**Background**

We make haematology analysers and sell them through dealers to hospital laboratories. Blood cells settle, so each tube must be mixed before sampling. We need a three-axis unit that takes one capped tube from a ten-tube rack, swings it over repeatedly and puts it back. Dealers' technicians exchange and repair it.

**Goals**

- Handle tubes 12 to 13 mm across and 75 mm long, with caps up to 16 mm across and 19 mm high. Rated payload is 30 g.
- Lift at least 80 mm at 80 mm/s, reach at least 50 mm at 60 mm/s, and swing at least 120° at 360°/s.
- If the power fails, keep hold of the tube and do not let it drop.
- In a jam toward the rack, press with no more than 60 N downward or 40 N outward, and take no lasting damage.
- Last 500,000 tube cycles.
- Let a technician change the complete wiring harness on the bench without undoing a screw of the unit.

**Constraints**

- Volume is 1,200 units a year. Aim for €600 manufactured cost and at most €10,000 of tooling.
- In the rack, 15 mm of tube below the cap is free for holding.
- With all travel, but without the tube and cables, stay within 290 mm vertically, 240 mm along the reach and 220 mm out from the mounting face. Mass is at most 2.5 kg.
- The vertical mounting face has four M4 threads. Measured downward and then toward the tube, they lie at (0, 0), (121, 0), (0, 48) and (47, 48) mm. Allow 2 mm of height adjustment either way.
- The analyser supplies 24 V at 4 A and 5 V for sensors. Control and drive electronics stay in the analyser and will be adapted to the unit.
- The unit works indoors and is wiped with alcohol-based disinfectant.

# The design

**What the tube asks for**

A 30 g tube weighs only 0.3 N. The moving parts and a jam set the sizes. Everything that the lift carries comes to about 0.9 kg, or 9 N. In a jam, up to 60 N may act at the tube, far out from the guides.

I use x down along the lift, y toward the tube and z out from the mounting face.

**Which axis carries which**

The lift is fixed to the frame, the reach rides on it and the wrist rides on the reach. With the reach first, it would have to move the lift motor and screw, 415 g, and a structure 200 mm long. This way the lift carries a reach motor and screw of 154 g.

The frame is one folded channel, 202 mm long and 58 mm wide. The lift rail is screwed to the mounting side of its deck, and the carriage's two legs pass through slots on either side. They leave a strip 16 mm wide and 2 mm thick, so the rail runs from end to end as its spine. Taken as a full 9 × 6.5 mm section, the rail is nearly twenty times as stiff in bending as the strip.

**A lift that stays up without power**

A belt on a 16-tooth pulley of 2 mm pitch would move 32 mm a turn. The 9 N load would turn its motor with 9 × 32 / 2π = 46 N mm, which calls for a brake. A screw of 8 mm lead cuts that to 11.5 N mm before friction, which I expect the stepper's detent to hold.

The motor gives 0.48 N m. At 55 % screw efficiency that is 2π × 0.48 × 0.55 / 0.008, about 200 N at stall. I estimate 90 N at 80 mm/s, or 600 rpm.

The far journal runs in a small ball bearing whose flange floats 0.5 mm each way. The nut floats 0.4 mm. Each is tightened with the carriage at its own end, so the screw sets its own line.

**Keeping the reach screw parallel**

The reach uses a 35 mm stepper of 0.15 N m and a 6 mm lead: 85 N at stall, and an estimated 30 N at 60 mm/s. Its screw has a free end, so the motor's angle matters. The motor mount sits in a groove milled square to the rail's shoulder. With 0.05 mm of play over 18.5 mm, it can turn 0.15° at most.

**A hand that needs no power**

A solenoid or air gripper would need lines across the swinging joint, and might drop the tube when power fails. Two spring leaves need neither. The reach pushes them over the tube, at an estimated 5 to 7.5 N. They close ahead of the tube's middle and draw it into a shallow seat. I estimate 2.1 N of hold along a 12 mm tube and 2.9 N along a 13 mm one.

The leaves are 7 mm wide and the holder extends 10 mm below the cap's edge, within the free 15 mm. The cap rests on a step, and a bent strip leans over its top for when the tube is upside down.

**The wrist's long overhang**

A motor directly on the wrist axis would put the tube's load on the motor's bearings, and 263 g a further 58 mm from the reach rail. I place the motor on the arm nearer that rail and drive a separate shaft by a 1:1 belt. Even with all 30 g at the tube's foot, about 87 mm out, the tube needs 0.026 N m. The motor gives an estimated 0.12 N m at speed.

The shaft's bearings are 16.4 mm apart, and the tube hangs 77.8 mm beyond the front one. That bearing therefore sees (77.8 + 16.4) / 16.4 = 5.7 times the force at the tube. Both sit in one through bore, so they line up. A wave spring preloads them with 8 N/mm × 2.2 mm, about 18 N.

At 50 N across the clip, the 6 mm shaft carries 50 × 77.8 / 21 = 185 MPa at the front bearing. Hardened 420 stainless suits that and the ground seats.

**Limiting a jam by current**

The front bearing reaches its static rating at about 90 N across the clip, less than half the lift's stall force. A breakaway joint would add parts and play at the hand. Instead, the drivers run at reduced current toward the rack, and the lift also on its way up:

- The lift goes down at 0.4 A of its 2 A: 200 × 0.2 + 9, about 50 N.
- It rises at 0.4 A too: 200 × 0.2 − 9, about 31 N.
- The reach goes out at 0.2 A of its 0.5 A: 85 × 0.4 = 34 N.

The motor then only loses steps, and the next pass of a home sensor shows it.

**Sheet, blocks and springs at 1,200 a year**

A casting die for even one or two blocks could use up the tooling budget. Three families avoid that:

- **Folded sheet.** The frame is 2 mm S235, zinc plated. Steel is about three times as stiff as aluminium and takes M3 threads directly, with four turns in its thickness. End plates, tray and reach cover are 5052; the flags and the wire bracket are 304. Holes too near a bend are drilled after folding.
- **Milled 6061, anodised.** This covers the carriages, arm, bearing block and clip holder. Outlines and most holes come from one side, and a jig serves the cross holes.
- **Hard 301 strip.** The leaves and the cap guard are formed on a multi-slide with simple tools.

Rails, steppers with screws, bearings, pulleys, belt and slotted sensors are bought. Ball guides with wipers suit half a million cycles better than plain bushes, which would wear loose under this overhang.

**Cables that move with three axes**

Four cables flex with the axes. They hang in free loops from a tab on the reach cover and use 0.05 mm strands. A drag chain would add width and mass for these short strokes. The wrist's wires end in a four-way and a five-way socket, so the plugs cannot be exchanged.

Both grommets sit in notches open toward the mounting face. With the unit off the analyser, the finished harness lifts out once its plugs are pulled, its lift socket is unsnapped and its ties to the reach cover are cut.

**Order of building**

The lift rail goes in first, against two pins, followed by the yoke, motor, nut and screw support. The end plate and tray close the channel. The reach drive and the whole wrist are built on the bench. The wrist goes on with two screws, which a driver reaches through a notch in the window wall. The harness comes last.

**Check against the brief**

- **Tube and payload:** the 13.2 mm seat takes a 13 mm tube, and the cap room, 18 mm across and 20 mm high, takes 16 and 19 mm; the grip is to be tested at 12 and 13 mm.
- **Strokes:** met, with 90 mm of lift and 59 mm of reach between stops, against 80 and 50 mm.
- **Swing:** met, with 185° available for the 120° asked. With a tube in the clip, the lift must be raised and the reach within 40 mm of fully out, or the tube meets the rack or the frame. The controller must enforce this.
- **Speeds:** to be tested, including the moves at reduced current.
- **Power failure:** the springs keep the tube; the lift motor's detent is to be tested, and if it slips, the lift needs a brake.
- **Jam force:** to be tested. The current settings give 50 N and 34 N at stall, but the screws' real efficiency and the spinning rotors can add to that. Past either limit, the current or speed toward the rack must come down.
- **Jam damage:** to be tested. A tube that the rack holds upright and pushes up bears on the cap guard. At the edge of its front screw's head, 50 N up at 10 mm and 24 N back at 16 mm give about 880 N mm. A strip 0.8 mm thick and 6 mm wide has 0.64 mm³ and would see 1,400 MPa, against some 965 MPa at yield for full-hard 301. The guard is therefore 1.2 mm thick and 8 mm wide, which gives 880 / 1.92, about 460 MPa, and 880 / 1.34, about 655 MPa, across the screw's hole. Its bends have an inner radius of 4.8 mm, four times the thickness. Whether 50 N from a capped tube leaves a lasting bend, also at its screws, is to be tested. At 60 N down, the reach block carries 60 N × 74 mm = 4.4 N m about z and 60 N × 97 mm = 5.8 N m about y. Together these come close to an MGN9C's static limit, or pass it: the maker's ratings must settle this before release, or a longer block replace it.
- **Life:** to be tested, above all the cables. The fatigue of the leaves, which open twice a cycle, and the lift nut's wear over 500,000 × 2 × 80 mm = 80 km must be worked out first.
- **Harness change:** met on the bench.
- **Size:** met, at 260 × 216 × 200 mm within 290 × 240 × 220 mm.
- **Mass:** met. The estimate was 1.9 kg; the parts add up to about 2.1 kg without cables, which leaves these 0.4 kg of the 2.5 kg.
- **Mounting:** met, with slots at the four given places, giving 2 mm either way.
- **Supply:** to be tested. The motors' ratings add up to 3 A a phase, but the draw from 24 V depends on the drivers. These stay in the analyser, as asked.
- **Disinfectant:** to be tested on the zinc, anodising and plastics.
- **Cost and tooling:** not costed; quotes for 1,200 a year must be set against €600 and €10,000. Milled and folded parts, bought guides and steppers without encoders or brakes serve the aim.

The main weak spot is a snag on the way up. At full current the lift would pull 200 N, more than the wrist bearings stand. It could also trap a technician's hand, or tear the cap off a tube that sticks in the rack and spill blood. To avoid a breakaway joint, the lift rises at 0.4 A too. That leaves about 31 N on a snag or a caught hand, but takes away much of its reserve at 80 mm/s: a fifth of 90 N is 18 N, against a load of 9 N. Its loaded speed, and whether the caps of tubes held fast in the rack stay on, are to be tested. If caps come off, the lift must rise more slowly at less current. The wrist also has a hard stop at one end only; the controller limits the other. That stays open: what a tube can hit beyond it must be worked out, and a second stop pin added if it reaches anything.

design.py (build123d, millimetres) builds the pieces and their assembly, and ends with product, the parts list, where each made piece names the folder of its shop programs. Its other words: bodies: what moves as one, the first standing still; joins: how the copies of a body hold; joints: a tree, each at 0 in the pose drawn; stops: copies that meet at the end of a range; couples: gears, screws, belts and cables; cables: drawn only; order: each copy with the way it comes from, and how far; show: about six seconds of the product at work; part_of: the larger machine; in_place: wound, tied or threaded where it sits; yearly: how many are made in a year; spec: the ratings, loads, sizes and flows of such a product; drives: what moves each axis; tools: tool points with their payload; unit: two parts of one bought reducer or screw. Part 1 of 3:

FILE: design.py
"""Three-axis tube mixing unit of a haematology analyser, lying on the feet of its frame.

In the analyser the lift motor is on top, so that +x points down: the lift runs along x, the reach along y,
and the wrist swings the clip about y."""

import math
from typing import NamedTuple

from build123d import *


# ---------------------------------------------------------------- standard sizes
PITCH = {2: 0.4, 2.5: 0.45, 3: 0.5}
CLEARANCE = {2: 2.4, 2.5: 2.9, 3: 3.4}
COUNTERBORE = {2: 4.2, 3: 6.0}
CLINCH_HOLE, CLINCH_D, CLINCH_H, CLINCH_SHANK = 4.2, 6.3, 1.5, 0.9
DOWEL_D, DOWEL_TIGHT, DOWEL_SLIP, WASHER_T, LEAD_IN = 3, 2.98, 3.02, 0.5, 0.3  # reamed holes in which a dowel is pressed, or slides
HOUSING_GRIP, JOURNAL_PLAY = 0.01, 0.008  # every bearing's outer ring is pressed in an M7 bore, and its inner ring slides on a g6 journal
SHEET, SHEET_R, THIN, THIN_R = 2, 2, 1, 1  # thickness and inner bend radius
PLATE, CORNER, INNER_R = 6, 1.5, 3.5  # milled plates, their corner chamfers and inside radii
NEMA17_SIDE, NEMA17_HOLES, NEMA14_SIDE, NEMA14_HOLES = 42, 31, 35, 26
NEMA14_PILOT_H, NEMA14_THREAD, BLOCK_THREAD, BLOCK_BITE = 2, 3.5, 3, 2.7  # a guide block's shallow holes take 0.9 d of a screw
PILOT_D, PILOT_H, PILOT_HOLE, MOTOR_SHAFT, MOTOR_FLAT, MOTOR_CAP, ROTOR_D, TIE_SINK = 22, 1.8, 22.2, 5, 4.5, 9, 21, 2.5
RAIL_W, RAIL_H, RAIL_PITCH, RAIL_SINK, GUIDE_H, BLOCK_W, BLOCK_GAP, BLOCK_ACROSS = 9, 6.5, 20, 3.5, 10, 20, 2, 15  # MGN9
SENSOR_W, SENSOR_BODY, SENSOR_H, SENSOR_SLOT, SENSOR_FLOOR, SENSOR_TAB, SENSOR_HOLES = 6.3, 12.4, 11, 3.2, 3, 2.5, 19  # OPB880's outline
BUFFER_D, BUFFER_H, BUFFER_STEM, BUFFER_HOLE, BUFFER_GRIP = 6, 4, 4, 3, 0.3
PLUG_BODY, PLUG_NOSE, PLUG_TAIL, PLUG_PITCH = (7.5, 12, 14), (6, 10, 4), (5.5, 9.5, 15), 2.5  # JST SM, four ways
MOTOR_WAYS, SENSOR_WAYS = 4, 5  # of the two plugs on the arm, so that neither goes into the other's socket
SENSOR_HEADER, MOTOR_HEADER = (7.5, 4, 4.5), (10, 4.5, 6)  # JST ZH on each sensor, JST PH on the reach motor: wide, thick, high
HEADER_WALL, HEADER_FLOOR, HEADER_GRIP, HEADER_BARB = 0.6, 1, 2.5, 0.35
HOST_PLUG, HOST_SENSOR_PLUG = (19, 9, 16, 3), (14, 5, 9, 2)  # Micro-Fit 3.0 and JST PHD, twelve ways: wide, high, long, pitch
TIE_W, TIE_T, CABLE_D, WIRE_D = 2.5, 0.8, 4, 1.3
TIE_SLOT = (TIE_W + 2, 2)

# ---------------------------------------------------------------- frame
FRAME_X, FRAME_Y, DECK_Z, WALL_Z, LIP, FOOT, FOOT_FROM = 101, 29, 59, 100, 8, 13, -43  # half length, half width, heights
DECK_UNDER = DECK_Z - SHEET
WINDOWS_X, WINDOW_L, WINDOW_Z = (-77, -2), 43, (65, 90)
SLOT_X, REAR_SLOT_Y, FRONT_SLOT_Y, FRONT_WALL_Z = (-87, 94), (6, 15), -10, 54.5
HOST_SLOTS_X, HOST_SLOT, TRAY_SLOTS = (-33, 88), (8.5, 4.5), ((-33, 10.5), (14, 10.5))  # four M4 screws to the analyser, set 2 mm either way along the lift
GROMMET_AT, GROMMET_HOLE, GROMMET_WALL = (-62, 13.5), (32, 9), 1.5
GROMMET_MOUTH = 31  # both grommets sit in notches that are open below
DRIVER_NOTCH = (58, 85)  # lets a driver reach the arm's screws
END_Z, END_STEP_Y, END_TOP_Z, END_R, END_CHAMFER = 75, 13, 99, 4, 11
FRONT_TAB_X, FRONT_TAB_Z, REAR_TAB_X, REAR_TAB_Z = 84, (35, 54), 80, (7, 93)
EAR_Y, EAR_Z = -49, 18
LIFT_PLUG_AT = Vector(-FRAME_X - SHEET, -39, 9)

# ---------------------------------------------------------------- lift
LIFT_RANGE = (-88, 2)
LIFT_RAIL_Y, LIFT_RAIL_X, LIFT_RAIL_HOLE, LIFT_RAIL_HOLES = -4, (-99.5, 95.5), -92, 10  # from end to end, as the spine of the deck's middle strip
LIFT_BLOCK_L, LIFT_BLOCK_HOLES = 40, 16
LIFT_MOTOR_AT, LIFT_MOTOR_L = Vector(-FRAME_X - SHEET, -6, 28), 49
LIFT_SCREW_D, LIFT_LEAD = 8, 8
LIFT_NUT = (22, 3.5, 10.2, 11.5, 16, 12)  # flange across and thick, body across and long, hole circle, flange's flats
YOKE_AT = Vector(58, LIFT_RAIL_Y, DECK_UNDER - GUIDE_H)  # the middle of the block's mounting face
YOKE_X, YOKE_T, LEG_L, LEG_T, LEGS_Y = (-26, 20), 8, 18, 6, (-23, 10.5)
LIFT_NUT_AT = Vector(YOKE_AT.X + YOKE_X[0] - PLATE, LIFT_MOTOR_AT.Y, LIFT_MOTOR_AT.Z)
NUT_PLATE_W, NUT_PLATE_DROP, NUT_PLAY = 24, 10, 0.8  # both nuts float 0.4 each way until they are tightened
LIFT_NUT_FACE = LIFT_NUT_AT + Vector(PLATE, 0, 0)
BUFFER_Z = YOKE_AT.Z - YOKE_T / 2
STOP_AT = Vector(LIFT_NUT_AT.X + LIFT_RANGE[0] - BUFFER_H, LIFT_RAIL_Y, DECK_UNDER)
STOP_L, STOP_HEAD, STOP_STEM_Y, STOP_H, STOP_GAP = 33, (8, 34), (-6, 8), 17.5, 11
PAD_HOLES = 26  # the deck's screws each side of the rail
SUPPORT_AT = Vector(YOKE_AT.X + YOKE_X[1] + LIFT_RANGE[1] + BUFFER_H, LIFT_MOTOR_AT.Y, LIFT_MOTOR_AT.Z)
SUPPORT_T, SUPPORT_W, SUPPORT_GAP, SUPPORT_BEARING, FLOAT = FRAME_X - SUPPORT_AT.X, 34, 17, (5, 11, 5, 6.9), 0.5  # bearing 685
FLANGE_W, FLANGE_H, FLANGE_HOLES, FLANGE_LIP_D, FLANGE_PLAY, FLANGE_GRIP = 29, 16, 20, 9, 1, 9  # it floats 0.5 each way until it is tightened
SUPPORT_BUFFER_AT = Vector(SUPPORT_AT.X, -12, BUFFER_Z)
LIFT_FLAG_AT, LIFT_FLAG = Vector(39.5, 6.5, YOKE_AT.Z - YOKE_T), (14, 16)
LIFT_SENSOR_AT = Vector(-45, FRAME_Y - SHEET, LIFT_FLAG_AT.Z - THIN / 2)

# ---------------------------------------------------------------- reach
REACH_RANGE = (-57, 2)
BEAM_AT = Vector(73, 0, 80.5)  # on the beam's top, under the rail's middle
BEAM_X, BEAM_NARROW_X, BEAM_Y, BEAM_STEP_Y, BEAM_T = (-15.5, 5), -13.5, (-66, 25.5), -12, 6.5
BEAM_UNDER = BEAM_AT.Z - BEAM_T
BEAM_LAND, GROOVE_H, GROOVE_PLAY = 0.8, 1.2, 0.05  # the shoulder for the rail's side, and the grooves for the motor mount and the yoke's rear leg
GROOVE_Z, LEGS_Z = BEAM_UNDER + GROOVE_H, (BEAM_UNDER, BEAM_UNDER + GROOVE_H)
REACH_RAIL_Y, REACH_RAIL_HOLE = (-65.5, 25.5), -58
REACH_BLOCK_Y, REACH_BLOCK_L, REACH_BLOCK_HOLES = 8.5, 29, 10
REACH_MOTOR_AT, REACH_MOTOR_L = Vector(41, -1.5, 79), 27
REACH_HEADER_AT = Vector(18.5, REACH_MOTOR_AT.Y + REACH_MOTOR_L, 67.5)
REACH_SCREW_D, REACH_LEAD, REACH_NUT = 6, 6, (20, 3, 8, 9, 14, 20)
MOUNT_X, MOUNT_DROP, MOUNT_R = (-18, 16.3), 16, 2.2
COVER_AT, COVER_T, COVER_W, COVER_Y, COVER_WALL_Z = Vector(21.5, 0, 101.5), 1.5, 32.5, (-59, 19.5), 68
COVER_TAB_W, COVER_TAB_Z, COVER_RETURN, COVER_TIE_X, COVER_TIE_Z = 14, 38, 9, 12, 51.5
COVER_RETURN_Z = 56  # the tab's return ends above the cables, which run straight into their tie
LEAD_TIE_Y, LEAD_TIE_Z = -18, 72  # the slot for a tie that holds the reach motor's cable up under the wall, clear of the frame
SLIDE_AT = Vector(BEAM_AT.X, 0, BEAM_AT.Z + GUIDE_H)  # on the block's top, under the arm's face
SLIDE_X, SLIDE_Y, SLIDE_T, SLIDE_RIB, SLIDE_LIP = (BEAM_NARROW_X, 17), (-13.5, 18.5), 5.5, 11.5, 8.5
REACH_NUT_AT = Vector(REACH_MOTOR_AT.X, SLIDE_Y[0] - PLATE, REACH_MOTOR_AT.Z)
NUT_ARM_W, NUT_ARM_DROP, NUT_ARM_TOP, NUT_ARM_END = 22, 11, 19.5, 44
REACH_BUFFER_Z = REACH_MOTOR_AT.Z + 15.5
STOP_PIN = (60.7, -56)
SLIDE_LIP_Y = STOP_PIN[1] + DOWEL_D / 2 - REACH_RANGE[0]
REACH_SENSOR_AT = Vector(BEAM_AT.X + BEAM_X[1], -62.7, BEAM_AT.Z - BEAM_T / 2 - SENSOR_HOLES / 2)
POST_AT, POST_L, POST_W, POST_T, POST_LEG, POST_H = Vector(REACH_SENSOR_AT.X, BEAM_Y[0], BEAM_UNDER), 20.5, 14, 5, 7, 19
POST_NOTCH = (14, 10, 6)  # long, high and deep, for the sensor's plug
REACH_FLAG_AT, REACH_FLAG_W, REACH_FLAG_L = Vector(SLIDE_AT.X + SLIDE_X[1], -6, REACH_SENSOR_AT.Z), 10, 7.5

# ---------------------------------------------------------------- arm and wrist
SWING, WRIST_RANGE = 120, (-125, 60)
WRIST_AT, WRIST_MOTOR_AT, WRIST_MOTOR_L, WRIST_SHAFT_OUT = Vector(70.5, 0, 182), Vector(72.5, 0, 124), 40, (24, 16)
ARM_T, NECK, ARM_X, SHOULDER_Z, ARM_CHAMFER, TENSION = 5, 20, (41, 93.5), 145, 4, 0.8
MOTOR_SEAT, WASHER_D = 4, 7  # the arm's thickness under the motor's washers
ARM_UNDER, ARM_FOOT_Z = COVER_AT.Z + 1.5, SLIDE_AT.Z + SLIDE_T
HEAD_L, HEAD_HOLES, STOP_PIN_AT = 13, 7.7, (7, 7.5)
SPIGOT_D, SPIGOT_H = 16.8, 6  # it passes right through the arm, and sets the bearings 16 apart
WRIST_BEARING, BEARING_FLANGE, BALL_ROW = (6, 15, 5, 8.9), (17, 1.2), (13, 2.4)  # F696; its balls' outside, and their size
BEARINGS_Y = (-HEAD_L - BEARING_FLANGE[1], SPIGOT_H + BEARING_FLANGE[1])  # their outer faces
SHOULDER_D, NOSE_D, FLAT_DEPTH = 9, 6, 0.5
VANE_Y, VANE_R, VANE_W, VANE_T, HUB_D, HUB_L, HUB_FLOOR, HUB_BORE, HUB_NOSE_D = -20, 17.5, 11, 1, 13, 5.2, 1.5, 6.05, 8.4
WAVE = (7.2, 8.9, 1.6)  # the wave spring's bore, outside and fitted height; 3.8 free, 8 N a mm, so 18 N
WAVE_PILOT_D, WAVE_TRAVEL = 7, 0.3  # the step that centres it meets the inner ring long before it is solid
TEETH, BELT_PITCH, BELT_W, BELT_T, BELT_Y = 16, 2, 6, 0.9, 16.5
PULLEY_R = TEETH * BELT_PITCH / math.pi / 2 - 0.25
PULLEY_D, PULLEY_FACE, PULLEY_FLANGE, PULLEY_HUB, PULLEY_GRUB = 13, 7, 1, 8, 6
SHOULDER_Y = BELT_Y - PULLEY_FACE / 2 - PULLEY_FLANGE
BRACKET_AT = Vector(WRIST_AT.X + NECK / 2, 0, WRIST_AT.Z - NECK / 2)
BRACKET_L, BRACKET_W, BRACKET_H, BRACKET_LEG, BRACKET_SPINE, BRACKET_GAP, VANE_NOTCH = 33, 11, 12, 9, 3.5, 13.4, (4.6, 7.5)
WRIST_SENSOR_AT = Vector(BRACKET_AT.X - 7.8, VANE_Y + VANE_T / 2, BRACKET_AT.Z - BRACKET_LEG - SENSOR_TAB)
SHELF_AT, SHELF_W, SHELF_Y, WEB_DROP, WEB_LOW, WEB_TAB = Vector(34.5, 0, 137), 14.5, (-64, -1), 12, 32, 16
SHELF_T, SHELF_R, SHELF_SCREWS_Z = 1.5, 1.5, 121.5
PANEL_Y, PANEL_W, PANEL_H, PLUGS_X, PLUGS_Z = -23, 21, 18, (18.5, 26.5), 114  # the panel takes the push of the plugs
SHELF_TIE_X, SHELF_TIE_Y = 42.5, (-20, -9)

# ---------------------------------------------------------------- clip, about the wrist shaft with the crank along -z
CRANK_W, CRANK_Y, CRANK_Z, CRANK_GRUB_Y = 10, (28, 42), (-32, 6), 35
HOLDER_W, HOLDER_END, HOLDER_Z, WEB_W, WEB_END = 14, 67, (-34.5, -20.5), 7, 76.6
TUBE_SEAT, TUBE_Y, GRIP_Z, CAP_ROOM = 13.2, 82.5, -28, 18  # for a 13 x 75 blood tube, with a cap 16 across and up to 19 high
VEE_Y, THROAT_X, THROAT_Y = TUBE_Y - 1.5, 1.8, TUBE_Y + 4.5  # the leaves bear well ahead of the tube's middle, and draw it into the seat
LEAF_T, LEAF_R, LEAF_W, LEAF_FROM, LEAF_ANGLE, LEAF_FLARE, FLARE_ANGLE, LEAF_SET = 0.4, 1.6, 7, 42, 40, 7, 30, 0.3
CLAMP_T, CLAMP_W, CLAMP_L, CLAMP_GRIP, CLAMP_RELIEF, CHANNEL_W = 3.5, 8, 27, 15, 1.2, 8.3
GUARD_T, GUARD_R, GUARD_W, GUARD_FROM, GUARD_Y, GUARD_RISE, GUARD_LEAN, GUARD_L = 1.2, 4.8, 8, 48, 70, 14, 64, 15

X, Y, Z = Vector(1, 0, 0), Vector(0, 1, 0), Vector(0, 0, 1)
CLIP = Pos(WRIST_AT) * Rot(0, SWING - 90, 0)


# ---------------------------------------------------------------- fastenings
class Fixing(NamedTuple):
    """Like screws or pins: where their heads bear, the way the heads face, and the thickness that they pass before the thread."""

    standard: str
    d: float
    length: float
    grip: float
    way: Vector
    seats: list

    @property
    def name(self):
        return f"{self.standard} {'' if self.standard == DOWEL else 'M'}{self.d:g}x{self.length:g}"

    def places(self, origin=(0, 0, 0), down=0.0):
        return [facing(self.way, Vector(seat) - Vector(origin) - self.way * down) for seat in self.seats]


def facing(way, point, across=None):
    """A place whose z axis points the given way."""
    return Plane(point, across or (Y if abs(way.X) > 0.9 else X), way).location


def square(middle, a, b):
    return [middle + a * (i / 2) + b * (j / 2) for i in (-1, 1) for j in (-1, 1)]


def pair(middle, a):
    return [middle - a / 2, middle + a / 2]


CAP, PAN, BUTTON, GRUB, DOWEL = "ISO4762", "ISO7045", "ISO7380", "ISO4026", "ISO2338"
OUTSIDE, SUNK = FRAME_Y + SHEET, 3.2
# The frame is tapped in its own thickness, which gives four full threads.
FRONT_TAB_HOLES = ((95, 39.5), (88, 39.5), (91.5, 49.5))
LIFT_RAIL_SCREWS = Fixing(CAP, 3, 8, RAIL_H - RAIL_SINK, -Z, [(LIFT_RAIL_HOLE + 2 * RAIL_PITCH * k, LIFT_RAIL_Y, DECK_UNDER - RAIL_H + RAIL_SINK) for k in range(5)])
STOP_SCREWS = Fixing(PAN, 3, 8, SHEET, Z, pair(Vector(-95.5, LIFT_RAIL_Y, DECK_Z), Y * PAD_HOLES))
RAIL_PIN = Fixing(DOWEL, DOWEL_D, 6, 2, Z, pair(Vector(0, LIFT_RAIL_Y + (RAIL_W + DOWEL_D) / 2, DECK_Z + 2), X * 168))  # the rail's side is set against both
RAIL_CLAMP_SCREW = Fixing(PAN, 3, 14, SHEET + RAIL_H, Z, [(LIFT_RAIL_HOLE + RAIL_PITCH * (LIFT_RAIL_HOLES - 1), LIFT_RAIL_Y, DECK_Z)])
SUPPORT_SCREWS = Fixing(PAN, 3, 8, SHEET, Z, pair(Vector(FRAME_X - 3.5, LIFT_RAIL_Y, DECK_Z), Y * PAD_HOLES))
SUPPORT_END_SCREWS = Fixing(PAN, 3, 8, SHEET, X, pair(Vector(FRAME_X + SHEET, LIFT_RAIL_Y, 42), Y * 20))
FLANGE_SCREWS = Fixing(CAP, 3, 14, FLANGE_GRIP, X, pair(SUPPORT_AT + X * FLANGE_GRIP, Y * FLANGE_HOLES))
FRONT_TAB_SCREWS = Fixing(PAN, 3, 5, SHEET, -Y, [(side * x, -OUTSIDE, z) for side in (-1, 1) for x, z in FRONT_TAB_HOLES])
WALL_SCREWS = Fixing(PAN, 3, 5, SHEET, Y, square(Vector(0, OUTSIDE, 77), X * 172, Z * 24))
TRAY_SCREWS = Fixing(PAN, 3, 6, SHEET, Y, square(Vector(0, OUTSIDE, 31), X * 172, Z * 34))
LIFT_MOTOR_SCREWS = Fixing(BUTTON, 3, 5, SHEET, X, square(LIFT_MOTOR_AT + X * SHEET, Y * NEMA17_HOLES, Z * NEMA17_HOLES))
LIFT_TIE_SCREWS = Fixing(CAP, 3, 40, 0, -X, square(LIFT_MOTOR_AT - X * (LIFT_MOTOR_L - TIE_SINK), Y * NEMA17_HOLES, Z * NEMA17_HOLES))
YOKE_SCREWS = Fixing(CAP, 3, 8, 8 - BLOCK_BITE, -Z, square(YOKE_AT - Z * (8 - BLOCK_BITE), X * LIFT_BLOCK_HOLES, Y * BLOCK_ACROSS))
NUT_PLATE_SCREWS = Fixing(CAP, 3, 12, PLATE, -X, pair(Vector(LIFT_NUT_AT.X, LIFT_NUT_AT.Y, BUFFER_Z), Y * LIFT_NUT[4]))
LIFT_NUT_SCREWS = Fixing(CAP, 3, 10, LIFT_NUT[1], X, pair(LIFT_NUT_FACE + X * LIFT_NUT[1], Y * LIFT_NUT[4]))
LIFT_FLAG_SCREWS = Fixing(PAN, 3, 6, THIN, -Z, pair(LIFT_FLAG_AT + Y * 3.5 - Z * THIN, X * 7))
LIFT_SENSOR_SCREWS = Fixing(PAN, 3, 6, SENSOR_TAB, -Y, pair(LIFT_SENSOR_AT - Y * SENSOR_TAB, Z * SENSOR_HOLES))
BEAM_HOLES_X, MOUNT_Y, BEAM_GRIP = (63.5, 74), REACH_MOTOR_AT.Y - PLATE / 2, BEAM_T - GROOVE_H - SUNK
BEAM_GROOVES = ((MOUNT_Y, PLATE + GROOVE_PLAY), (LEGS_Y[1], LEG_T + GROOVE_PLAY))
BEAM_SCREWS = Fixing(CAP, 3, 8, BEAM_GRIP, Z, [(BEAM_HOLES_X[i], LEGS_Y[j], LEGS_Z[j] + BEAM_GRIP) for i, j in ((0, 0), (0, 1), (1, 1))])
MOUNT_SCREWS = Fixing(CAP, 3, 8, BEAM_GRIP, Z, [(x, MOUNT_Y, GROOVE_Z + BEAM_GRIP) for x in BEAM_HOLES_X])
REACH_RAIL_SCREWS = Fixing(CAP, 3, 8, RAIL_H - RAIL_SINK, Z, [(BEAM_AT.X, REACH_RAIL_HOLE + RAIL_PITCH * k, BEAM_AT.Z + RAIL_H - RAIL_SINK) for k in range(4)])
REACH_MOTOR_SCREWS = Fixing(BUTTON, 3, 10, PLATE + 2 * WASHER_T, -Y, square(REACH_MOTOR_AT - Y * (PLATE + 2 * WASHER_T), X * NEMA14_HOLES, Z * NEMA14_HOLES))
COVER_SCREWS = Fixing(PAN, 3, 6, COVER_T, -X, pair(Vector(COVER_AT.X, MOUNT_Y, REACH_MOTOR_AT.Z), Z * 14))
REACH_STOP_PIN = Fixing(DOWEL, DOWEL_D, 14, 4 - BEAM_LAND, Z, [(*STOP_PIN, BEAM_AT.Z + 4)])
POST_SCREW = Fixing(CAP, 3, 12, POST_T, -Z, [(66.3, STOP_PIN[1], BEAM_UNDER - POST_T)])
REACH_SENSOR_SCREWS = Fixing(PAN, 3, 8, SENSOR_TAB, X, pair(REACH_SENSOR_AT + X * SENSOR_TAB, Z * SENSOR_HOLES))
SLIDE_SCREWS = Fixing(CAP, 3, 5, 5 - BLOCK_BITE, Z, square(SLIDE_AT + Y * REACH_BLOCK_Y + Z * (5 - BLOCK_BITE), X * BLOCK_ACROSS, Y * REACH_BLOCK_HOLES))
NUT_ARM_SCREWS = Fixing(CAP, 3, 12, PLATE, -Y, pair(Vector(SLIDE_AT.X, REACH_NUT_AT.Y, SLIDE_AT.Z + 4.5), X * 12))
REACH_NUT_SCREWS = Fixing(CAP, 3, 8, REACH_NUT[1], -Y, pair(REACH_NUT_AT - Y * REACH_NUT[1], X * REACH_NUT[4]))
REACH_FLAG_SCREWS = Fixing(PAN, 2.5, 6, THIN, X, pair(Vector(REACH_FLAG_AT.X + THIN, REACH_FLAG_AT.Y, SLIDE_AT.Z + SLIDE_RIB / 2), Z * 5.5))
ARM_SCREWS = Fixing(CAP, 3, 10, ARM_T, Y, pair(Vector(SLIDE_AT.X - 1.5, ARM_T, ARM_FOOT_Z + 3.1), X * 15))
WRIST_MOTOR_SCREWS = Fixing(CAP, 3, 8, MOTOR_SEAT + WASHER_T, Y, square(WRIST_MOTOR_AT + Y * (MOTOR_SEAT + WASHER_T), X * NEMA17_HOLES, Z * NEMA17_HOLES))
WRIST_TIE_SCREWS = Fixing(PAN, 3, 30, 0, -Y, square(WRIST_MOTOR_AT - Y * (WRIST_MOTOR_L - TIE_SINK), X * NEMA17_HOLES, Z * NEMA17_HOLES))
HEAD_SCREWS = Fixing(BUTTON, 2.5, 10, ARM_T, Y, [WRIST_AT + Vector(i * HEAD_HOLES, ARM_T, j * HEAD_HOLES) for i, j in ((-1, 1), (-1, -1), (1, -1))])
WRIST_STOP_PIN = Fixing(DOWEL, DOWEL_D, 14, -HEAD_L - VANE_Y, -Y, [WRIST_AT + Vector(STOP_PIN_AT[0], VANE_Y, STOP_PIN_AT[1])])
BRACKET_SCREW = Fixing(CAP, 3, 10, ARM_T, Y, [BRACKET_AT + Vector(-BRACKET_W / 2, ARM_T, -BRACKET_H / 2)])
WRIST_SENSOR_SCREWS = Fixing(PAN, 3, 8, SENSOR_TAB, -Z, pair(WRIST_SENSOR_AT, Y * SENSOR_HOLES))
SHELF_SCREWS = Fixing(PAN, 3, 6, SHELF_T, Y, pair(Vector(46, ARM_T + SHELF_T, SHELF_SCREWS_Z), Z * 18))
MOTOR_GRUB = Fixing(GRUB, 3, 4, 0, Z, [WRIST_MOTOR_AT + Vector(0, BELT_Y - PULLEY_GRUB, MOTOR_FLAT - MOTOR_SHAFT / 2 + 4)])
# These turn with the wrist, and are given about its shaft.
NOSE_FLAT, TAIL_FLAT = NOSE_D / 2 - FLAT_DEPTH, WRIST_BEARING[0] / 2 - FLAT_DEPTH
PULLEY_GRUB_SCREW = Fixing(GRUB, 3, 4, 0, Z, [(0, BELT_Y + PULLEY_GRUB, NOSE_FLAT + 4)])
CRANK_GRUB = Fixing(GRUB, 3, 6, NOSE_FLAT + 6 - CRANK_Z[1], Z, [(0, CRANK_GRUB_Y, NOSE_FLAT + 6)])
VANE_SCREW = Fixing(CAP, 3, 6, HUB_FLOOR, -Y, [(0, VANE_Y, 0)])
VANE_GRUB = Fixing(GRUB, 2, 4, 0, -Z, [(0, VANE_Y + 3.4, -TAIL_FLAT - 4)])
CLAMP_SEAT = WEB_W / 2 + LEAF_T + CLAMP_T - 2.1
LEAF_SCREWS = [Fixing(CAP, 2, 5, CLAMP_SEAT - WEB_W / 2, X * side, pair(Vector(side * CLAMP_SEAT, LEAF_FROM + CLAMP_GRIP / 2, GRIP_Z), Y * 8)) for side in (1, -1)]
GUARD_SCREWS = Fixing(PAN, 2, 4, GUARD_T, Z, pair(Vector(0, 57, HOLDER_Z[1] + GUARD_T), Y * 11))


# ---------------------------------------------------------------- features
def bore(places, d, depth, mode=Mode.SUBTRACT):
    """Round holes (or pins) that run down from the places."""
    with Locations(*places):
        Cylinder(d / 2, depth, align=(Align.CENTER, Align.CENTER, Align.MAX), mode=mode)


def lead_in(places, d):
    with Locations(*places):
        Cone(d / 2 - LEAD_IN, d / 2 + LEAD_IN, 2 * LEAD_IN, align=(Align.CENTER, Align.CENTER, Align.MAX), mode=Mode.SUBTRACT)


def clearance_holes(fixing, origin=(0, 0, 0), sunk=0.0):
    bore(fixing.places(origin), CLEARANCE[fixing.d], fixing.grip)
    if sunk:
        bore(fixing.places(origin, -sunk), COUNTERBORE[fixing.d], sunk)


def tapped_holes(fixing, origin=(0, 0, 0), through=0.0):
    """Threads two pitches longer than the screws need, over three pitches more of tap drill; or right through."""
    pitch, mouths = PITCH[fixing.d], fixing.places(origin, fixing.grip)
    depth = through or fixing.length - fixing.grip + 2 * pitch
    bore(mouths, fixing.d, depth)
    if not through:
        bore(mouths, fixing.d - pitch, depth + 3 * pitch)


def tight_holes(dowels, origin, through=0.0):
    bore(dowels.places(origin, dowels.grip), DOWEL_TIGHT, through or dowels.length - dowels.grip + 1)


def slip_holes(dowels, origin, down, depth):
    bore(dowels.places(origin, down), DOWEL_SLIP, depth)


def block(x, y, z, mode=Mode.ADD):
    with Locations((min(x), min(y), min(z))):
        Box(abs(x[1] - x[0]), abs(y[1] - y[0]), abs(z[1] - z[0]), align=Align.MIN, mode=mode)


def outline(*corners):
    """A polygon. A third number at a corner is a radius if positive, a chamfer if negative."""
    with BuildSketch() as sketch:
        with BuildLine():
            Polyline(*[c[:2] for c in corners], close=True)
        make_face()
        for c in corners:
            if len(c) > 2:
                vertex = sketch.vertices().sort_by_distance(Vector(*c[:2]))[0]
                fillet(vertex, c[2]) if c[2] > 0 else chamfer(vertex, -c[2])
    return sketch.sketch


def oblong(x, y, corner=None):
    return outline(*[(*p, corner) if corner else p for p in ((x[0], y[0]), (x[1], y[0]), (x[1], y[1]), (x[0], y[1]))])


def folded(t, r, *points):
    """The section of a sheet that is folded along a middle line."""
    with BuildSketch() as sketch:
        with BuildLine():
            FilletPolyline(*points, radius=r + t / 2)
        trace(line_width=t)
    return sketch.sketch


def along(axis, sketch, span, mode=Mode.ADD):
    """Extrudes a sketch along X (drawn in y, z), Y (drawn in x, z) or Z (drawn in x, y) over a span."""
    plane = Plane.YZ if axis is X else Plane.XZ if axis is Y else Plane.XY
    extrude(Plane(axis * min(span), plane.x_dir, plane.z_dir) * sketch, abs(span[1] - span[0]), dir=axis, mode=mode)


def slot(middle, size, turn=0):
    with BuildSketch() as sketch:
        with Locations(middle):
            SlotOverall(*size, rotation=turn)
    return sketch.sketch


def around(middle, size):
    return middle - size / 2, middle + size / 2


def with_ways(size, ways):
    return size[0], size[1] + (ways - MOTOR_WAYS) * PLUG_PITCH, size[2]


def grommet_notch():
    """An oval with a mouth that is open downward, and a little narrower: a grommet that is already on the harness snaps into it."""
    with BuildSketch() as sketch:
        add(slot(GROMMET_AT, GROMMET_HOLE))
        add(oblong(around(GROMMET_AT[0], GROMMET_MOUTH), (0, GROMMET_AT[1])))
    return sketch.sketch


def turned(*profile):
    """Revolves (radius, height) corners about z."""
    revolve(Plane.XZ * outline(*profile), Axis.Z)


# ---------------------------------------------------------------- sheet pieces
def make_frame():
    """Foot, front wall, slotted deck, window wall and lip in one fold. Origin: on the floor under its middle."""
    y, t = FRAME_Y - SHEET / 2, SHEET / 2
    section = folded(SHEET, SHEET_R, (-FRAME_Y - FOOT, t), (-y, t), (-y, DECK_Z - t), (y, DECK_Z - t), (y, WALL_Z - t), (FRAME_Y - LIP, WALL_Z - t))
    with BuildPart() as frame:
        along(X, section, (-FRAME_X, FRAME_X))
        block((-FRAME_X, FOOT_FROM), (-FRAME_Y - FOOT, 0), (0, SHEET + SHEET_R + 1), Mode.SUBTRACT)
        block(SLOT_X, (-FRAME_Y, FRONT_SLOT_Y), (FRONT_WALL_Z, DECK_Z), Mode.SUBTRACT)
        along(Z, oblong(SLOT_X, REAR_SLOT_Y, 1), (DECK_UNDER, DECK_Z), Mode.SUBTRACT)
        for x in WINDOWS_X:
            along(Y, oblong((x, x + WINDOW_L), WINDOW_Z, 1), (FRAME_Y - SHEET, FRAME_Y), Mode.SUBTRACT)
        for side in (-1, 1):  # room for the bends of the end plates' tabs
            ends = (side * FRAME_X, side * (FRAME_X - SHEET_R))
            block(ends, (-FRAME_Y, SHEET - FRAME_Y), (FRONT_TAB_Z[0] - 0.5, FRONT_TAB_Z[1] + 0.5), Mode.SUBTRACT)
            block(ends, (FRAME_Y - SHEET - SHEET_R - 0.5, FRAME_Y), (DECK_UNDER, REAR_TAB_Z[1] + 0.5), Mode.SUBTRACT)
        block(DRIVER_NOTCH, (0, FRAME_Y), (WALL_Z - SHEET - SHEET_R - 1, WALL_Z), Mode.SUBTRACT)
        along(Y, grommet_notch(), (-FRAME_Y, SHEET - FRAME_Y), Mode.SUBTRACT)
        for x in HOST_SLOTS_X:
            along(Z, slot((x, 4.5 - FRAME_Y - FOOT), HOST_SLOT), (0, SHEET), Mode.SUBTRACT)
        for fixing in (LIFT_RAIL_SCREWS, FRONT_TAB_SCREWS, WALL_SCREWS):
            tapped_holes(fixing, through=SHEET)
        clearance_holes(STOP_SCREWS)
        clearance_holes(SUPPORT_SCREWS)
        bore(RAIL_CLAMP_SCREW.places(), CLEARANCE[3], SHEET)
        tight_holes(RAIL_PIN, (0, 0, 0), through=SHEET)
    return frame.part


def end_plate(side, front):
    """An end plate with a tab round each wall of the frame. Origin: on the floor, on its inner face; side -1 is the motor's end."""
    x, y, origin, flat = side * SHEET / 2, FRAME_Y + SHEET / 2, (side * FRAME_X, 0, 0), FRAME_Y - SHEET_R - 1
    face = outline((FRAME_Y, 0), (FRAME_Y, END_TOP_Z), (END_STEP_Y, END_TOP_Z, 2), (END_STEP_Y, END_Z, 2), *front)
    with BuildPart() as plate:
        along(X, face, (0, side * SHEET))
        for way, reach, z in ((-1, FRONT_TAB_X, FRONT_TAB_Z), (1, REAR_TAB_X, REAR_TAB_Z)):
            block((0, side * SHEET), (way * flat, way * FRAME_Y), (z[0] - SHEET, z[1] + SHEET), Mode.SUBTRACT)
            along(Z, folded(SHEET, SHEET_R, (x, way * (flat - 1)), (x, way * y), (side * (reach - FRAME_X), way * y)), z)
        for fixing in (FRONT_TAB_SCREWS, WALL_SCREWS, TRAY_SCREWS):
            clearance_holes(fixing, origin)
        if side > 0:
            clearance_holes(SUPPORT_END_SCREWS, origin)
        else:
            bore([facing(-X, LIFT_MOTOR_AT - Vector(origin))], PILOT_HOLE, SHEET)  # NEMA 17 pilot
            clearance_holes(LIFT_MOTOR_SCREWS, origin)
            along(X, oblong(around(LIFT_PLUG_AT.Y, PLUG_NOSE[1] + 0.3), around(LIFT_PLUG_AT.Z, PLUG_NOSE[0] + 0.3)), (-SHEET, 0), Mode.SUBTRACT)
    return plate.part


def make_motor_plate():
    return end_plate(-1, [(-FRAME_Y, END_Z, END_R), (-FRAME_Y, EAR_Z, 2), (EAR_Y, EAR_Z, 2), (EAR_Y, 0, 2)])


def make_end_plate():
    return end_plate(1, [(-FRAME_Y, END_Z, -END_CHAMFER), (-FRAME_Y, 0)])


def make_tray():
    # Closes the channel behind and below, except where the harness is laid in; it carries the lift sensor, which its black keeps from stray light
    y, t = FRAME_Y - SHEET / 2, SHEET / 2
    with BuildPart() as tray:
        along(X, folded(SHEET, SHEET_R, (y, DECK_UNDER - 0.5), (y, t), (SHEET + 1 - FRAME_Y, t)), (SHEET_R - FRAME_X, FRAME_X - SHEET_R))
        block((-FRAME_X, FOOT_FROM), (-FRAME_Y, FRAME_Y), (0, SHEET + SHEET_R + 1), Mode.SUBTRACT)
        along(Y, grommet_notch(), (FRAME_Y - SHEET, FRAME_Y), Mode.SUBTRACT)
        for middle in TRAY_SLOTS:
            along(Z, slot(middle, HOST_SLOT), (0, SHEET), Mode.SUBTRACT)
        for fixing in (TRAY_SCREWS, LIFT_SENSOR_SCREWS):
            bore(fixing.places(down=fixing.grip), CLINCH_HOLE, SHEET)
        window = oblong(around(LIFT_SENSOR_AT.X, SENSOR_HEADER[1] + 1), around(LIFT_SENSOR_AT.Z, SENSOR_HEADER[0] + 1), 0.5)
        along(Y, window, (FRAME_Y - SHEET, FRAME_Y), Mode.SUBTRACT)  # the sensor's socket is reached from outside
    return tray.part


def make_reach_cover():
    """Roof and wall over the reach drive, with the tab to which the cables are tied. Origin: its upper left edge."""
    t, wall_z, tab_z, flat = COVER_T / 2, COVER_WALL_Z - COVER_AT.Z, COVER_TAB_Z - COVER_AT.Z, 2 * COVER_T + 1
    front, back = COVER_Y
    with BuildPart() as cover:
        along(Y, folded(COVER_T, COVER_T, (t, wall_z), (t, -t), (flat, -t)), (front + flat, back))
        along(Z, outline((flat, front), (COVER_W, front, 2), (COVER_W, back, 2), (flat, back)), (-COVER_T, 0))
        along(Z, folded(COVER_T, COVER_T, (t, front + COVER_RETURN), (t, front + t), (-COVER_TAB_W, front + t)), (tab_z, -flat))
        along(Y, oblong((-2 * COVER_T, flat), (tab_z - flat, COVER_RETURN_Z - COVER_AT.Z), 1), (front, front + COVER_RETURN), Mode.SUBTRACT)
        along(Y, slot((COVER_TIE_X - COVER_AT.X, COVER_TIE_Z - COVER_AT.Z), TIE_SLOT), (front, front + COVER_T), Mode.SUBTRACT)
        along(X, slot((LEAD_TIE_Y, LEAD_TIE_Z - COVER_AT.Z), TIE_SLOT), (0, COVER_T), Mode.SUBTRACT)
        clearance_holes(COVER_SCREWS, COVER_AT)
    return cover.part


def make_wire_bracket():
    """A shelf for the wrist's wires over a web, which carries the two plugs and wraps behind the arm. Origin: its upper left edge."""
    t, bend = SHELF_T / 2, SHELF_T + SHELF_R
    with BuildPart() as bracket:
        along(Y, folded(SHELF_T, SHELF_R, (t, -WEB_DROP), (t, -t), (bend + 1, -t)), SHELF_Y)
        along(Z, outline((bend + 1, SHELF_Y[0]), (SHELF_W, SHELF_Y[0], 2), (SHELF_W, SHELF_Y[1], 2), (bend + 1, SHELF_Y[1])), (-SHELF_T, 0))
        along(Z, folded(SHELF_T, SHELF_R, (t, SHELF_Y[1] + SHELF_T), (t, ARM_T + t), (WEB_TAB, ARM_T + t)), (-WEB_LOW, 0))
        block((0, SHELF_T), (PANEL_Y + bend + 1, SHELF_Y[1] + SHELF_T), (-WEB_LOW, -bend - 1))
        along(Z, folded(SHELF_T, SHELF_R, (t, PANEL_Y + 6), (t, PANEL_Y - t), (-PANEL_W, PANEL_Y - t)), (-WEB_LOW, PANEL_H - WEB_LOW))
        for x, ways in zip(PLUGS_X, (MOTOR_WAYS, SENSOR_WAYS)):
            w, h, _ = with_ways(PLUG_NOSE, ways)
            along(Y, oblong(around(x - SHELF_AT.X, w + 0.3), around(PLUGS_Z - SHELF_AT.Z, h + 0.3)), (PANEL_Y - SHELF_T, PANEL_Y), Mode.SUBTRACT)
        bore([Pos(SHELF_TIE_X - SHELF_AT.X, y) for y in SHELF_TIE_Y], TIE_W + 1.5, SHELF_T)
        clearance_holes(SHELF_SCREWS, SHELF_AT)
    return bracket.part


def make_lift_flag():
    # Breaks the lift sensor's beam at the top of the stroke
    with BuildPart() as flag:
        along(Z, oblong(around(0, LIFT_FLAG[0]), (0, LIFT_FLAG[1]), 1), (-THIN, 0))
        clearance_holes(LIFT_FLAG_SCREWS, LIFT_FLAG_AT)
    return flag.part


def make_reach_flag():
    # Breaks the reach sensor's beam when the clip is withdrawn
    top = SLIDE_AT.Z + SLIDE_RIB + 0.5 - REACH_FLAG_AT.Z
    with BuildPart() as flag:
        along(Y, folded(THIN, THIN_R, (THIN / 2, top), (THIN / 2, 0), (-REACH_FLAG_L, 0)), around(0, REACH_FLAG_W))
        clearance_holes(REACH_FLAG_SCREWS, REACH_FLAG_AT)
    return flag.part


def leaf_line():
    """A free leaf's middle line: root, end of the clamp, knee, vee, throat and tip."""
    root, slope, flare = WEB_W / 2 + LEAF_T / 2, math.tan(math.radians(LEAF_ANGLE)), math.radians(FLARE_ANGLE)
    knee, vee = root - LEAF_SET, THROAT_X + (THROAT_Y - VEE_Y) * slope
    return ((root, LEAF_FROM), (root, LEAF_FROM + CLAMP_GRIP), (knee, VEE_Y - (vee - knee) / slope), (vee, VEE_Y), (THROAT_X, THROAT_Y),
            (THROAT_X + LEAF_FLARE * math.sin(flare), THROAT_Y + LEAF_FLARE * math.cos(flare)))


def make_leaf():
    """A spring finger as it stands free: set inward, so that it presses on the holder's web, with a vee for the tube and a flared tip.
    Spread by a seated tube, its flank still slopes over 30 degrees, and draws the tube in at a friction of 0.4.
    The pair holds a 13 mm tube by 2.9 N along its axis, a 12 mm tube by 2.1 N, and goes on and off sideways at about 6 N.
    Origin: the middle of the grip's height, on the holder's middle plane."""
    with BuildPart() as leaf:
        along(Z, folded(LEAF_T, LEAF_R, *leaf_line()), around(0, LEAF_W))
        clearance_holes(LEAF_SCREWS[0], (0, 0, GRIP_Z))
    return leaf.part


def make_cap_guard():
    """Stands behind the tube and leans over its cap."""
    z, lean = HOLDER_Z[1] + GUARD_T / 2, math.radians(GUARD_LEAN)
    line = (GUARD_FROM, z), (GUARD_Y, z), (GUARD_Y, z + GUARD_RISE), (GUARD_Y + GUARD_L * math.sin(lean), z + GUARD_RISE + GUARD_L * math.cos(lean))
    with BuildPart() as guard:
        along(X, folded(GUARD_T, GUARD_R, *line), around(0, GUARD_W))
        clearance_holes(GUARD_SCREWS)
    return guard.part


# ---------------------------------------------------------------- milled pieces
def make_stop_block():
    # A tee on two pads astride the rail: it stiffens the deck's end and carries the lift's upper buffer
    head, half, stem = STOP_HEAD[0] - STOP_L, STOP_HEAD[1] / 2, STOP_STEM_Y
    tee = outline((0, stem[0]), (0, stem[1]), (head, stem[1], INNER_R), (head, half, -CORNER), (-STOP_L, half, -CORNER),
                  (-STOP_L, -half, -CORNER), (head, -half, -CORNER), (head, stem[0], INNER_R))
    with BuildPart() as stop:
        along(Z, tee, (-STOP_H, 0))
        block((head, 0), around(0, 2 * half), (-RAIL_H - 0.5, 0), Mode.SUBTRACT)
        block((-STOP_L, head), around(0, STOP_GAP), (-RAIL_H - 0.5, 0), Mode.SUBTRACT)
        tapped_holes(STOP_SCREWS, STOP_AT)
        bore([facing(X, (0, LIFT_MOTOR_AT.Y - STOP_AT.Y, BUFFER_Z - STOP_AT.Z))], BUFFER_HOLE, BUFFER_STEM + 1)
    return stop.part


def make_screw_support():
    # Clamps the rail's end, and is screwed to deck and end plate, which share the lower buffer's load; it carries the bearing flange in oversize holes
    top, bottom = DECK_UNDER - SUPPORT_AT.Z, -FLANGE_H / 2
    (front, back), (near, far) = (around(LIFT_RAIL_Y - SUPPORT_AT.Y, w) for w in (SUPPORT_W, SUPPORT_GAP))
    shape = outline((front, bottom, -CORNER), (back, bottom, -3), (back, top), (far, top), (far, top - RAIL_H, INNER_R), (near, top - RAIL_H, INNER_R), (near, top), (front, top))
    with BuildPart() as support:
        along(X, shape, (0, SUPPORT_T))
        bore([facing(-X, (0, 0, 0))], FLANGE_LIP_D, SUPPORT_T)
        bore(FLANGE_SCREWS.places(SUPPORT_AT), FLANGE_SCREWS.d + FLANGE_PLAY, FLANGE_GRIP)
        bore(FLANGE_SCREWS.places(SUPPORT_AT, FLANGE_GRIP - SUPPORT_T), COUNTERBORE[3] + FLANGE_PLAY, SUPPORT_T - FLANGE_GRIP)
        for fixing in (SUPPORT_SCREWS, SUPPORT_END_SCREWS, RAIL_CLAMP_SCREW):
            tapped_holes(fixing, SUPPORT_AT)
        bore([facing(-X, SUPPORT_BUFFER_AT - SUPPORT_AT)], BUFFER_HOLE, BUFFER_STEM + 1)
    return support.part


def make_bearing_flange():
    # Shuts the lift screw's far bearing in between its lip and the support, and is tightened where the screw puts it
    _, outer, width, _ = SUPPORT_BEARING
    with BuildPart() as flange:
        along(X, oblong(around(0, FLANGE_W), around(0, FLANGE_H), -CORNER), (-PLATE, 0))
        mouth = [facing(X, (0, 0, 0))]
        bore(mouth, outer - HOUSING_GRIP, width)  # M7 for bearing 685
        bore(mouth, FLANGE_LIP_D, PLATE)
        lead_in(mouth, outer)
        tapped_holes(FLANGE_SCREWS, SUPPORT_AT, through=PLATE)
    return flange.part


def make_yoke():
    # The lift carriage: it hangs on the block, and its legs rise through the deck's slots to the beam, in which the rear one is keyed
    sides = (LEGS_Y[0] - LEG_T / 2 - YOKE_AT.Y, LEGS_Y[1] + LEG_T / 2 - YOKE_AT.Y)
    with BuildPart() as yoke:
        along(Z, oblong(YOKE_X, sides), (-YOKE_T, 0))
        for y, z in zip(LEGS_Y, LEGS_Z):
            along(Z, oblong((YOKE_X[1] - LEG_L, YOKE_X[1]), around(y - YOKE_AT.Y, LEG_T)), (0, z - YOKE_AT.Z))
        clearance_holes(YOKE_SCREWS, YOKE_AT, YOKE_T - YOKE_SCREWS.grip)
        tapped_holes(BEAM_SCREWS, YOKE_AT)
        tapped_holes(NUT_PLATE_SCREWS, YOKE_AT)
        tapped_holes(LIFT_FLAG_SCREWS, YOKE_AT, through=YOKE_T)
    return yoke.part


def make_nut_plate():
    # Joins the lift nut to the yoke; in the analyser it rests on the nut's flange
    with BuildPart() as plate:
        along(X, oblong(around(0, NUT_PLATE_W), (-NUT_PLATE_DROP, YOKE_AT.Z - LIFT_NUT_AT.Z), -CORNER), (0, PLATE))
        mouth = [facing(X, (PLATE, 0, 0))]
        bore(mouth, LIFT_NUT[2] + NUT_PLAY, PLATE)
        lead_in(mouth, LIFT_NUT[2] + NUT_PLAY)
        clearance_holes(NUT_PLATE_SCREWS, LIFT_NUT_AT)
        tapped_holes(LIFT_NUT_SCREWS, LIFT_NUT_AT, through=PLATE)
    return plate.part


def make_beam():
    """Carries the reach rail against a shoulder; narrowed beside the reach motor.
    Two grooves square to that shoulder key it to the yoke and to the motor mount, and hold the reach screw parallel to the rail within 0.15 degrees under its thrust."""
    (left, right), (front, back), run = BEAM_X, BEAM_Y, BEAM_NARROW_X - BEAM_X[0]
    plan = outline((left, front), (right, front), (right, back), (BEAM_NARROW_X, back), (BEAM_NARROW_X, BEAM_STEP_Y, INNER_R), (left, BEAM_STEP_Y - run))
    with BuildPart() as beam:
        along(Z, plan, (-BEAM_T, BEAM_LAND))
        block((-RAIL_W / 2, right), BEAM_Y, (0, BEAM_LAND), Mode.SUBTRACT)
        for y, width in BEAM_GROOVES:
            flank = [(width / 2 + LEAD_IN, -BEAM_T), (width / 2, LEAD_IN - BEAM_T), (width / 2, GROOVE_H - BEAM_T)]
            along(X, outline(*[(y + u, z) for u, z in flank], *[(y - u, z) for u, z in flank[::-1]]), BEAM_X, Mode.SUBTRACT)
        tapped_holes(REACH_RAIL_SCREWS, BEAM_AT, through=BEAM_T)
        tapped_holes(POST_SCREW, BEAM_AT, through=BEAM_T + BEAM_LAND)
        clearance_holes(BEAM_SCREWS, BEAM_AT, BEAM_T)
        clearance_holes(MOUNT_SCREWS, BEAM_AT, BEAM_T)
        tight_holes(REACH_STOP_PIN, BEAM_AT, through=BEAM_T + BEAM_LAND)
        tapped_holes(REACH_SENSOR_SCREWS, BEAM_AT)
    return beam.part


def make_motor_mount():
    # The reach motor's plate, with a tail that is screwed into the groove under the beam
    (left, right), top, seat, end = MOUNT_X, COVER_AT.Z - COVER_T - REACH_MOTOR_AT.Z, GROOVE_Z - REACH_MOTOR_AT.Z, BEAM_AT.X + BEAM_X[1] - REACH_MOTOR_AT.X
    shape = outline((left, -MOUNT_DROP), (end, -MOUNT_DROP, -CORNER), (end, seat), (right, seat, MOUNT_R), (right, top, -CORNER), (left, top, -2))
    with BuildPart() as mount:
        along(Y, shape, (-PLATE, 0))
        mouth = [facing(Y, (0, 0, 0))]
        bore(mouth, PILOT_HOLE, PLATE)  # NEMA 14 pilot
        lead_in(mouth, PILOT_HOLE)
        clearance_holes(REACH_MOTOR_SCREWS, REACH_MOTOR_AT)
        tapped_holes(MOUNT_SCREWS, REACH_MOTOR_AT, through=seat + MOUNT_DROP)
        tapped_holes(COVER_SCREWS, REACH_MOTOR_AT)
        bore([facing(-Y, (0, -PLATE, REACH_BUFFER_Z - REACH_MOTOR_AT.Z))], BUFFER_HOLE, PLATE)
    return mount.part


def make_sensor_post():
    """An angle under the beam's front end that takes the reach sensor's lower screw, with a notch open to the front for its plug."""
    long, high, deep = POST_NOTCH
    with BuildPart() as post:
        along(Z, oblong((-POST_L, 0), (0, POST_W)), (-POST_T, 0))
        along(Z, oblong((-POST_LEG, 0), (0, POST_W)), (-POST_H, -POST_T))
        along(Y, slot((0, REACH_SENSOR_AT.Z - POST_AT.Z), (2 * long, high)), (0, deep), Mode.SUBTRACT)
        clearance_holes(POST_SCREW, POST_AT)
        slip_holes(REACH_STOP_PIN, POST_AT, REACH_STOP_PIN.grip + BEAM_LAND + BEAM_T, POST_T)
        tapped_holes(REACH_SENSOR_SCREWS, POST_AT, through=POST_LEG)
    return post.part


def make_slide():
    # The reach carriage: a rib for the arm, and a lip that lies along the block and meets the stop pin
    with BuildPart() as slide:
        along(Z, oblong(SLIDE_X, SLIDE_Y), (0, SLIDE_T))
        along(Z, oblong(SLIDE_X, (SLIDE_Y[0], 0)), (SLIDE_T, SLIDE_RIB))
        along(Z, oblong((SLIDE_X[0], -BLOCK_W / 2), (SLIDE_LIP_Y, SLIDE_Y[1])), (-SLIDE_LIP, 0))
        clearance_holes(SLIDE_SCREWS, SLIDE_AT, SLIDE_T - SLIDE_SCREWS.grip)
        for fixing in (ARM_SCREWS, NUT_ARM_SCREWS, REACH_FLAG_SCREWS):
            tapped_holes(fixing, SLIDE_AT)
    return slide.part


def make_nut_arm():
    # Joins the reach nut to the slide, over the beam
    half, under = NUT_ARM_W / 2, SLIDE_AT.Z + 0.5 - REACH_NUT_AT.Z
    shape = outline((-half, -NUT_ARM_DROP, -4), (half, -NUT_ARM_DROP, -4), (half, under, INNER_R), (NUT_ARM_END, under, -CORNER), (NUT_ARM_END, NUT_ARM_TOP, -CORNER), (-half, NUT_ARM_TOP, -CORNER))
    with BuildPart() as arm:
        along(Y, shape, (0, PLATE))
        mouth = [facing(-Y, (0, 0, 0))]
        bore(mouth, REACH_NUT[2] + NUT_PLAY, PLATE)
        lead_in(mouth, REACH_NUT[2] + NUT_PLAY)
        clearance_holes(NUT_ARM_SCREWS, REACH_NUT_AT)
        tapped_holes(REACH_NUT_SCREWS, REACH_NUT_AT, through=PLATE)
    return arm.part

def make_arm():
    """The plate that carries the wrist motor in slots, and the bearing block on its neck. Origin: the wrist axis, on the face toward both."""
    left, right, foot_left, foot_right = (x - WRIST_AT.X for x in (*ARM_X, SLIDE_AT.X + SLIDE_X[0], SLIDE_AT.X + SLIDE_X[1] - 4))
    shoulder, under, foot, half = SHOULDER_Z - WRIST_AT.Z, ARM_UNDER - WRIST_AT.Z, ARM_FOOT_Z - WRIST_AT.Z, NECK / 2
    shape = outline((-half, half, -CORNER), (-half, shoulder, MOUNT_R), (left, shoulder, -CORNER), (left, under, -CORNER), (foot_left, under, MOUNT_R), (foot_left, foot),
                    (foot_right, foot), (right, foot + right - foot_right), (right, shoulder, -ARM_CHAMFER), (half, shoulder, MOUNT_R), (half, half, -CORNER))
    motor = WRIST_MOTOR_AT - WRIST_AT
    with BuildPart() as arm:
        along(Y, shape, (0, ARM_T))
        mouth = [facing(-Y, (0, 0, 0))]
        bore(mouth, SPIGOT_D, ARM_T)
        lead_in(mouth, SPIGOT_D)
        along(Y, slot((motor.X, motor.Z), (PILOT_HOLE + 2 * TENSION, PILOT_HOLE), 90), (0, ARM_T), Mode.SUBTRACT)  # NEMA 17 pilot
        for p in square(motor, X * NEMA17_HOLES, Z * NEMA17_HOLES):
            along(Y, slot((p.X, p.Z), (CLEARANCE[3] + 2 * TENSION, CLEARANCE[3]), 90), (0, ARM_T), Mode.SUBTRACT)
            along(Y, slot((p.X, p.Z), (WASHER_D + 0.4 + 2 * TENSION, WASHER_D + 0.4), 90), (MOTOR_SEAT, ARM_T), Mode.SUBTRACT)
        for fixing in (ARM_SCREWS, HEAD_SCREWS, BRACKET_SCREW):
            clearance_holes(fixing, WRIST_AT)
        tapped_holes(SHELF_SCREWS, WRIST_AT, through=ARM_T)
    return arm.part


def make_bearing_block():
    """One bore, with a flanged bearing in each end, and a spigot through the arm. The bearings' static rating is reached by 90 N across the clip."""
    half, outer = NECK / 2, WRIST_BEARING[1]
    with BuildPart() as head:
        along(Y, outline((-half, -half), (half, -half), (half, half, -CORNER), (-half, half, -CORNER)), (-HEAD_L, 0))
        mouth = [facing(Y, (0, SPIGOT_H, 0))]
        bore(mouth, SPIGOT_D - 0.05, SPIGOT_H, Mode.ADD)
        bore(mouth, outer - HOUSING_GRIP, SPIGOT_H + HEAD_L)  # M7 for bearings F696
        lead_in([*mouth, facing(-Y, (0, -HEAD_L, 0))], outer)
        tapped_holes(HEAD_SCREWS, WRIST_AT)
        tight_holes(WRIST_STOP_PIN, WRIST_AT)
    return head.part


def make_sensor_bracket():
    """Two legs on a spine: the wrist sensor stands between them, and the vane swings through the notch. Origin: its upper corner at the arm's edge."""
    y = WRIST_SENSOR_AT.Y
    near, far = around(y, BRACKET_GAP)
    plan = outline((0, 0), (-BRACKET_W, 0), (-BRACKET_W, far), (-BRACKET_SPINE, far, 1.6), (-BRACKET_SPINE, near, 1.6), (-BRACKET_W, near), (-BRACKET_W, -BRACKET_L), (0, -BRACKET_L))
    heel = y + SENSOR_HOLES / 2 + 4
    with BuildPart() as bracket:
        along(Z, plan, (-BRACKET_LEG, 0))
        along(Z, outline((0, 0), (-BRACKET_W, 0), (-BRACKET_W, heel), (-BRACKET_SPINE, heel, 1.6), (-BRACKET_SPINE, -BRACKET_L), (0, -BRACKET_L)), (-BRACKET_H, -BRACKET_LEG))
        block((-BRACKET_W, 0), around(y, VANE_NOTCH[0]), (-VANE_NOTCH[1], 0), Mode.SUBTRACT)
        tapped_holes(WRIST_SENSOR_SCREWS, BRACKET_AT, through=BRACKET_LEG)
        tapped_holes(BRACKET_SCREW, BRACKET_AT)
    return bracket.part


def make_vane():
    """A hub that bottoms on the wrist shaft's tail, with a nose for the rear bearing's inner ring, and the blade that darkens the sensor and meets the stop pin."""
    with BuildSketch() as blade:
        Circle(VANE_R)
        Rectangle(VANE_R, VANE_W, align=(Align.MAX, Align.CENTER), mode=Mode.INTERSECT)
        fillet(blade.vertices().group_by(Axis.X)[0], 2)
    with BuildPart() as vane:
        along(Y, blade.sketch, (VANE_Y, VANE_Y + VANE_T))
        bore([facing(Y, (0, VANE_Y + HUB_L, 0))], HUB_D, HUB_L, Mode.ADD)
        mouth = [facing(Y, (0, BEARINGS_Y[0], 0))]
        bore(mouth, HUB_NOSE_D, BEARINGS_Y[0] - VANE_Y, Mode.ADD)
        bore(mouth, HUB_BORE, BEARINGS_Y[0] - VANE_Y - HUB_FLOOR)  # slides on the tail
        lead_in(mouth, HUB_BORE)
        clearance_holes(VANE_SCREW)
        tapped_holes(VANE_GRUB, through=HUB_D / 2 - 1)
    return vane.part


def make_clip_holder():
    """The crank on the wrist shaft and the holder along it: a channel in each side for a leaf, a hollow at the end that seats the tube, and a step for its cap."""
    (near, far), (low, high), (bottom, top) = CRANK_Y, CRANK_Z, HOLDER_Z
    ledge, relief = GRIP_Z + LEAF_W / 2, TUBE_Y - CAP_ROOM / 2
    side = outline((near, high), (near, low, -CORNER), (far - 5, low, INNER_R), (far - 5 + low - bottom, bottom), (WEB_END, bottom),
                   (WEB_END, ledge), (relief, ledge, MOUNT_R), (relief, top), (far, top, MOUNT_R), (far, high))
    with BuildPart() as holder:
        along(X, side, around(0, HOLDER_W))
        for way in (-1, 1):
            block((way * CRANK_W / 2, way * HOLDER_W), (near, far + MOUNT_R), (bottom, high), Mode.SUBTRACT)
            block((way * WEB_W / 2, way * HOLDER_W), (HOLDER_END, WEB_END), HOLDER_Z, Mode.SUBTRACT)
            along(X, oblong((LEAF_FROM - 3, WEB_END), around(GRIP_Z, CHANNEL_W), 2.5), (way * WEB_W / 2, way * HOLDER_W), Mode.SUBTRACT)
        bore([Pos(0, TUBE_Y, top)], TUBE_SEAT, top - bottom)
        bore([facing(-Y, (0, near, 0))], NOSE_D, far - near)  # H7 on the wrist shaft's nose
        tapped_holes(CRANK_GRUB, through=high - 1)
        tapped_holes(LEAF_SCREWS[0], through=WEB_W)
        tapped_holes(GUARD_SCREWS)
    return holder.part


def make_leaf_clamp():
    """Clamps a leaf's root, and stands clear over the part that flexes. Origin: as the leaf's."""
    inner = WEB_W / 2 + LEAF_T
    with BuildPart() as clamp:
        along(X, oblong((LEAF_FROM, LEAF_FROM + CLAMP_L), around(0, CLAMP_W), -1), (inner, inner + CLAMP_T))
        block((inner, inner + CLAMP_RELIEF), (LEAF_FROM + CLAMP_GRIP, LEAF_FROM + CLAMP_L), around(0, CLAMP_W), Mode.SUBTRACT)
        clearance_holes(LEAF_SCREWS[0], (0, 0, GRIP_Z), inner + CLAMP_T - CLAMP_SEAT)
    return clamp.part
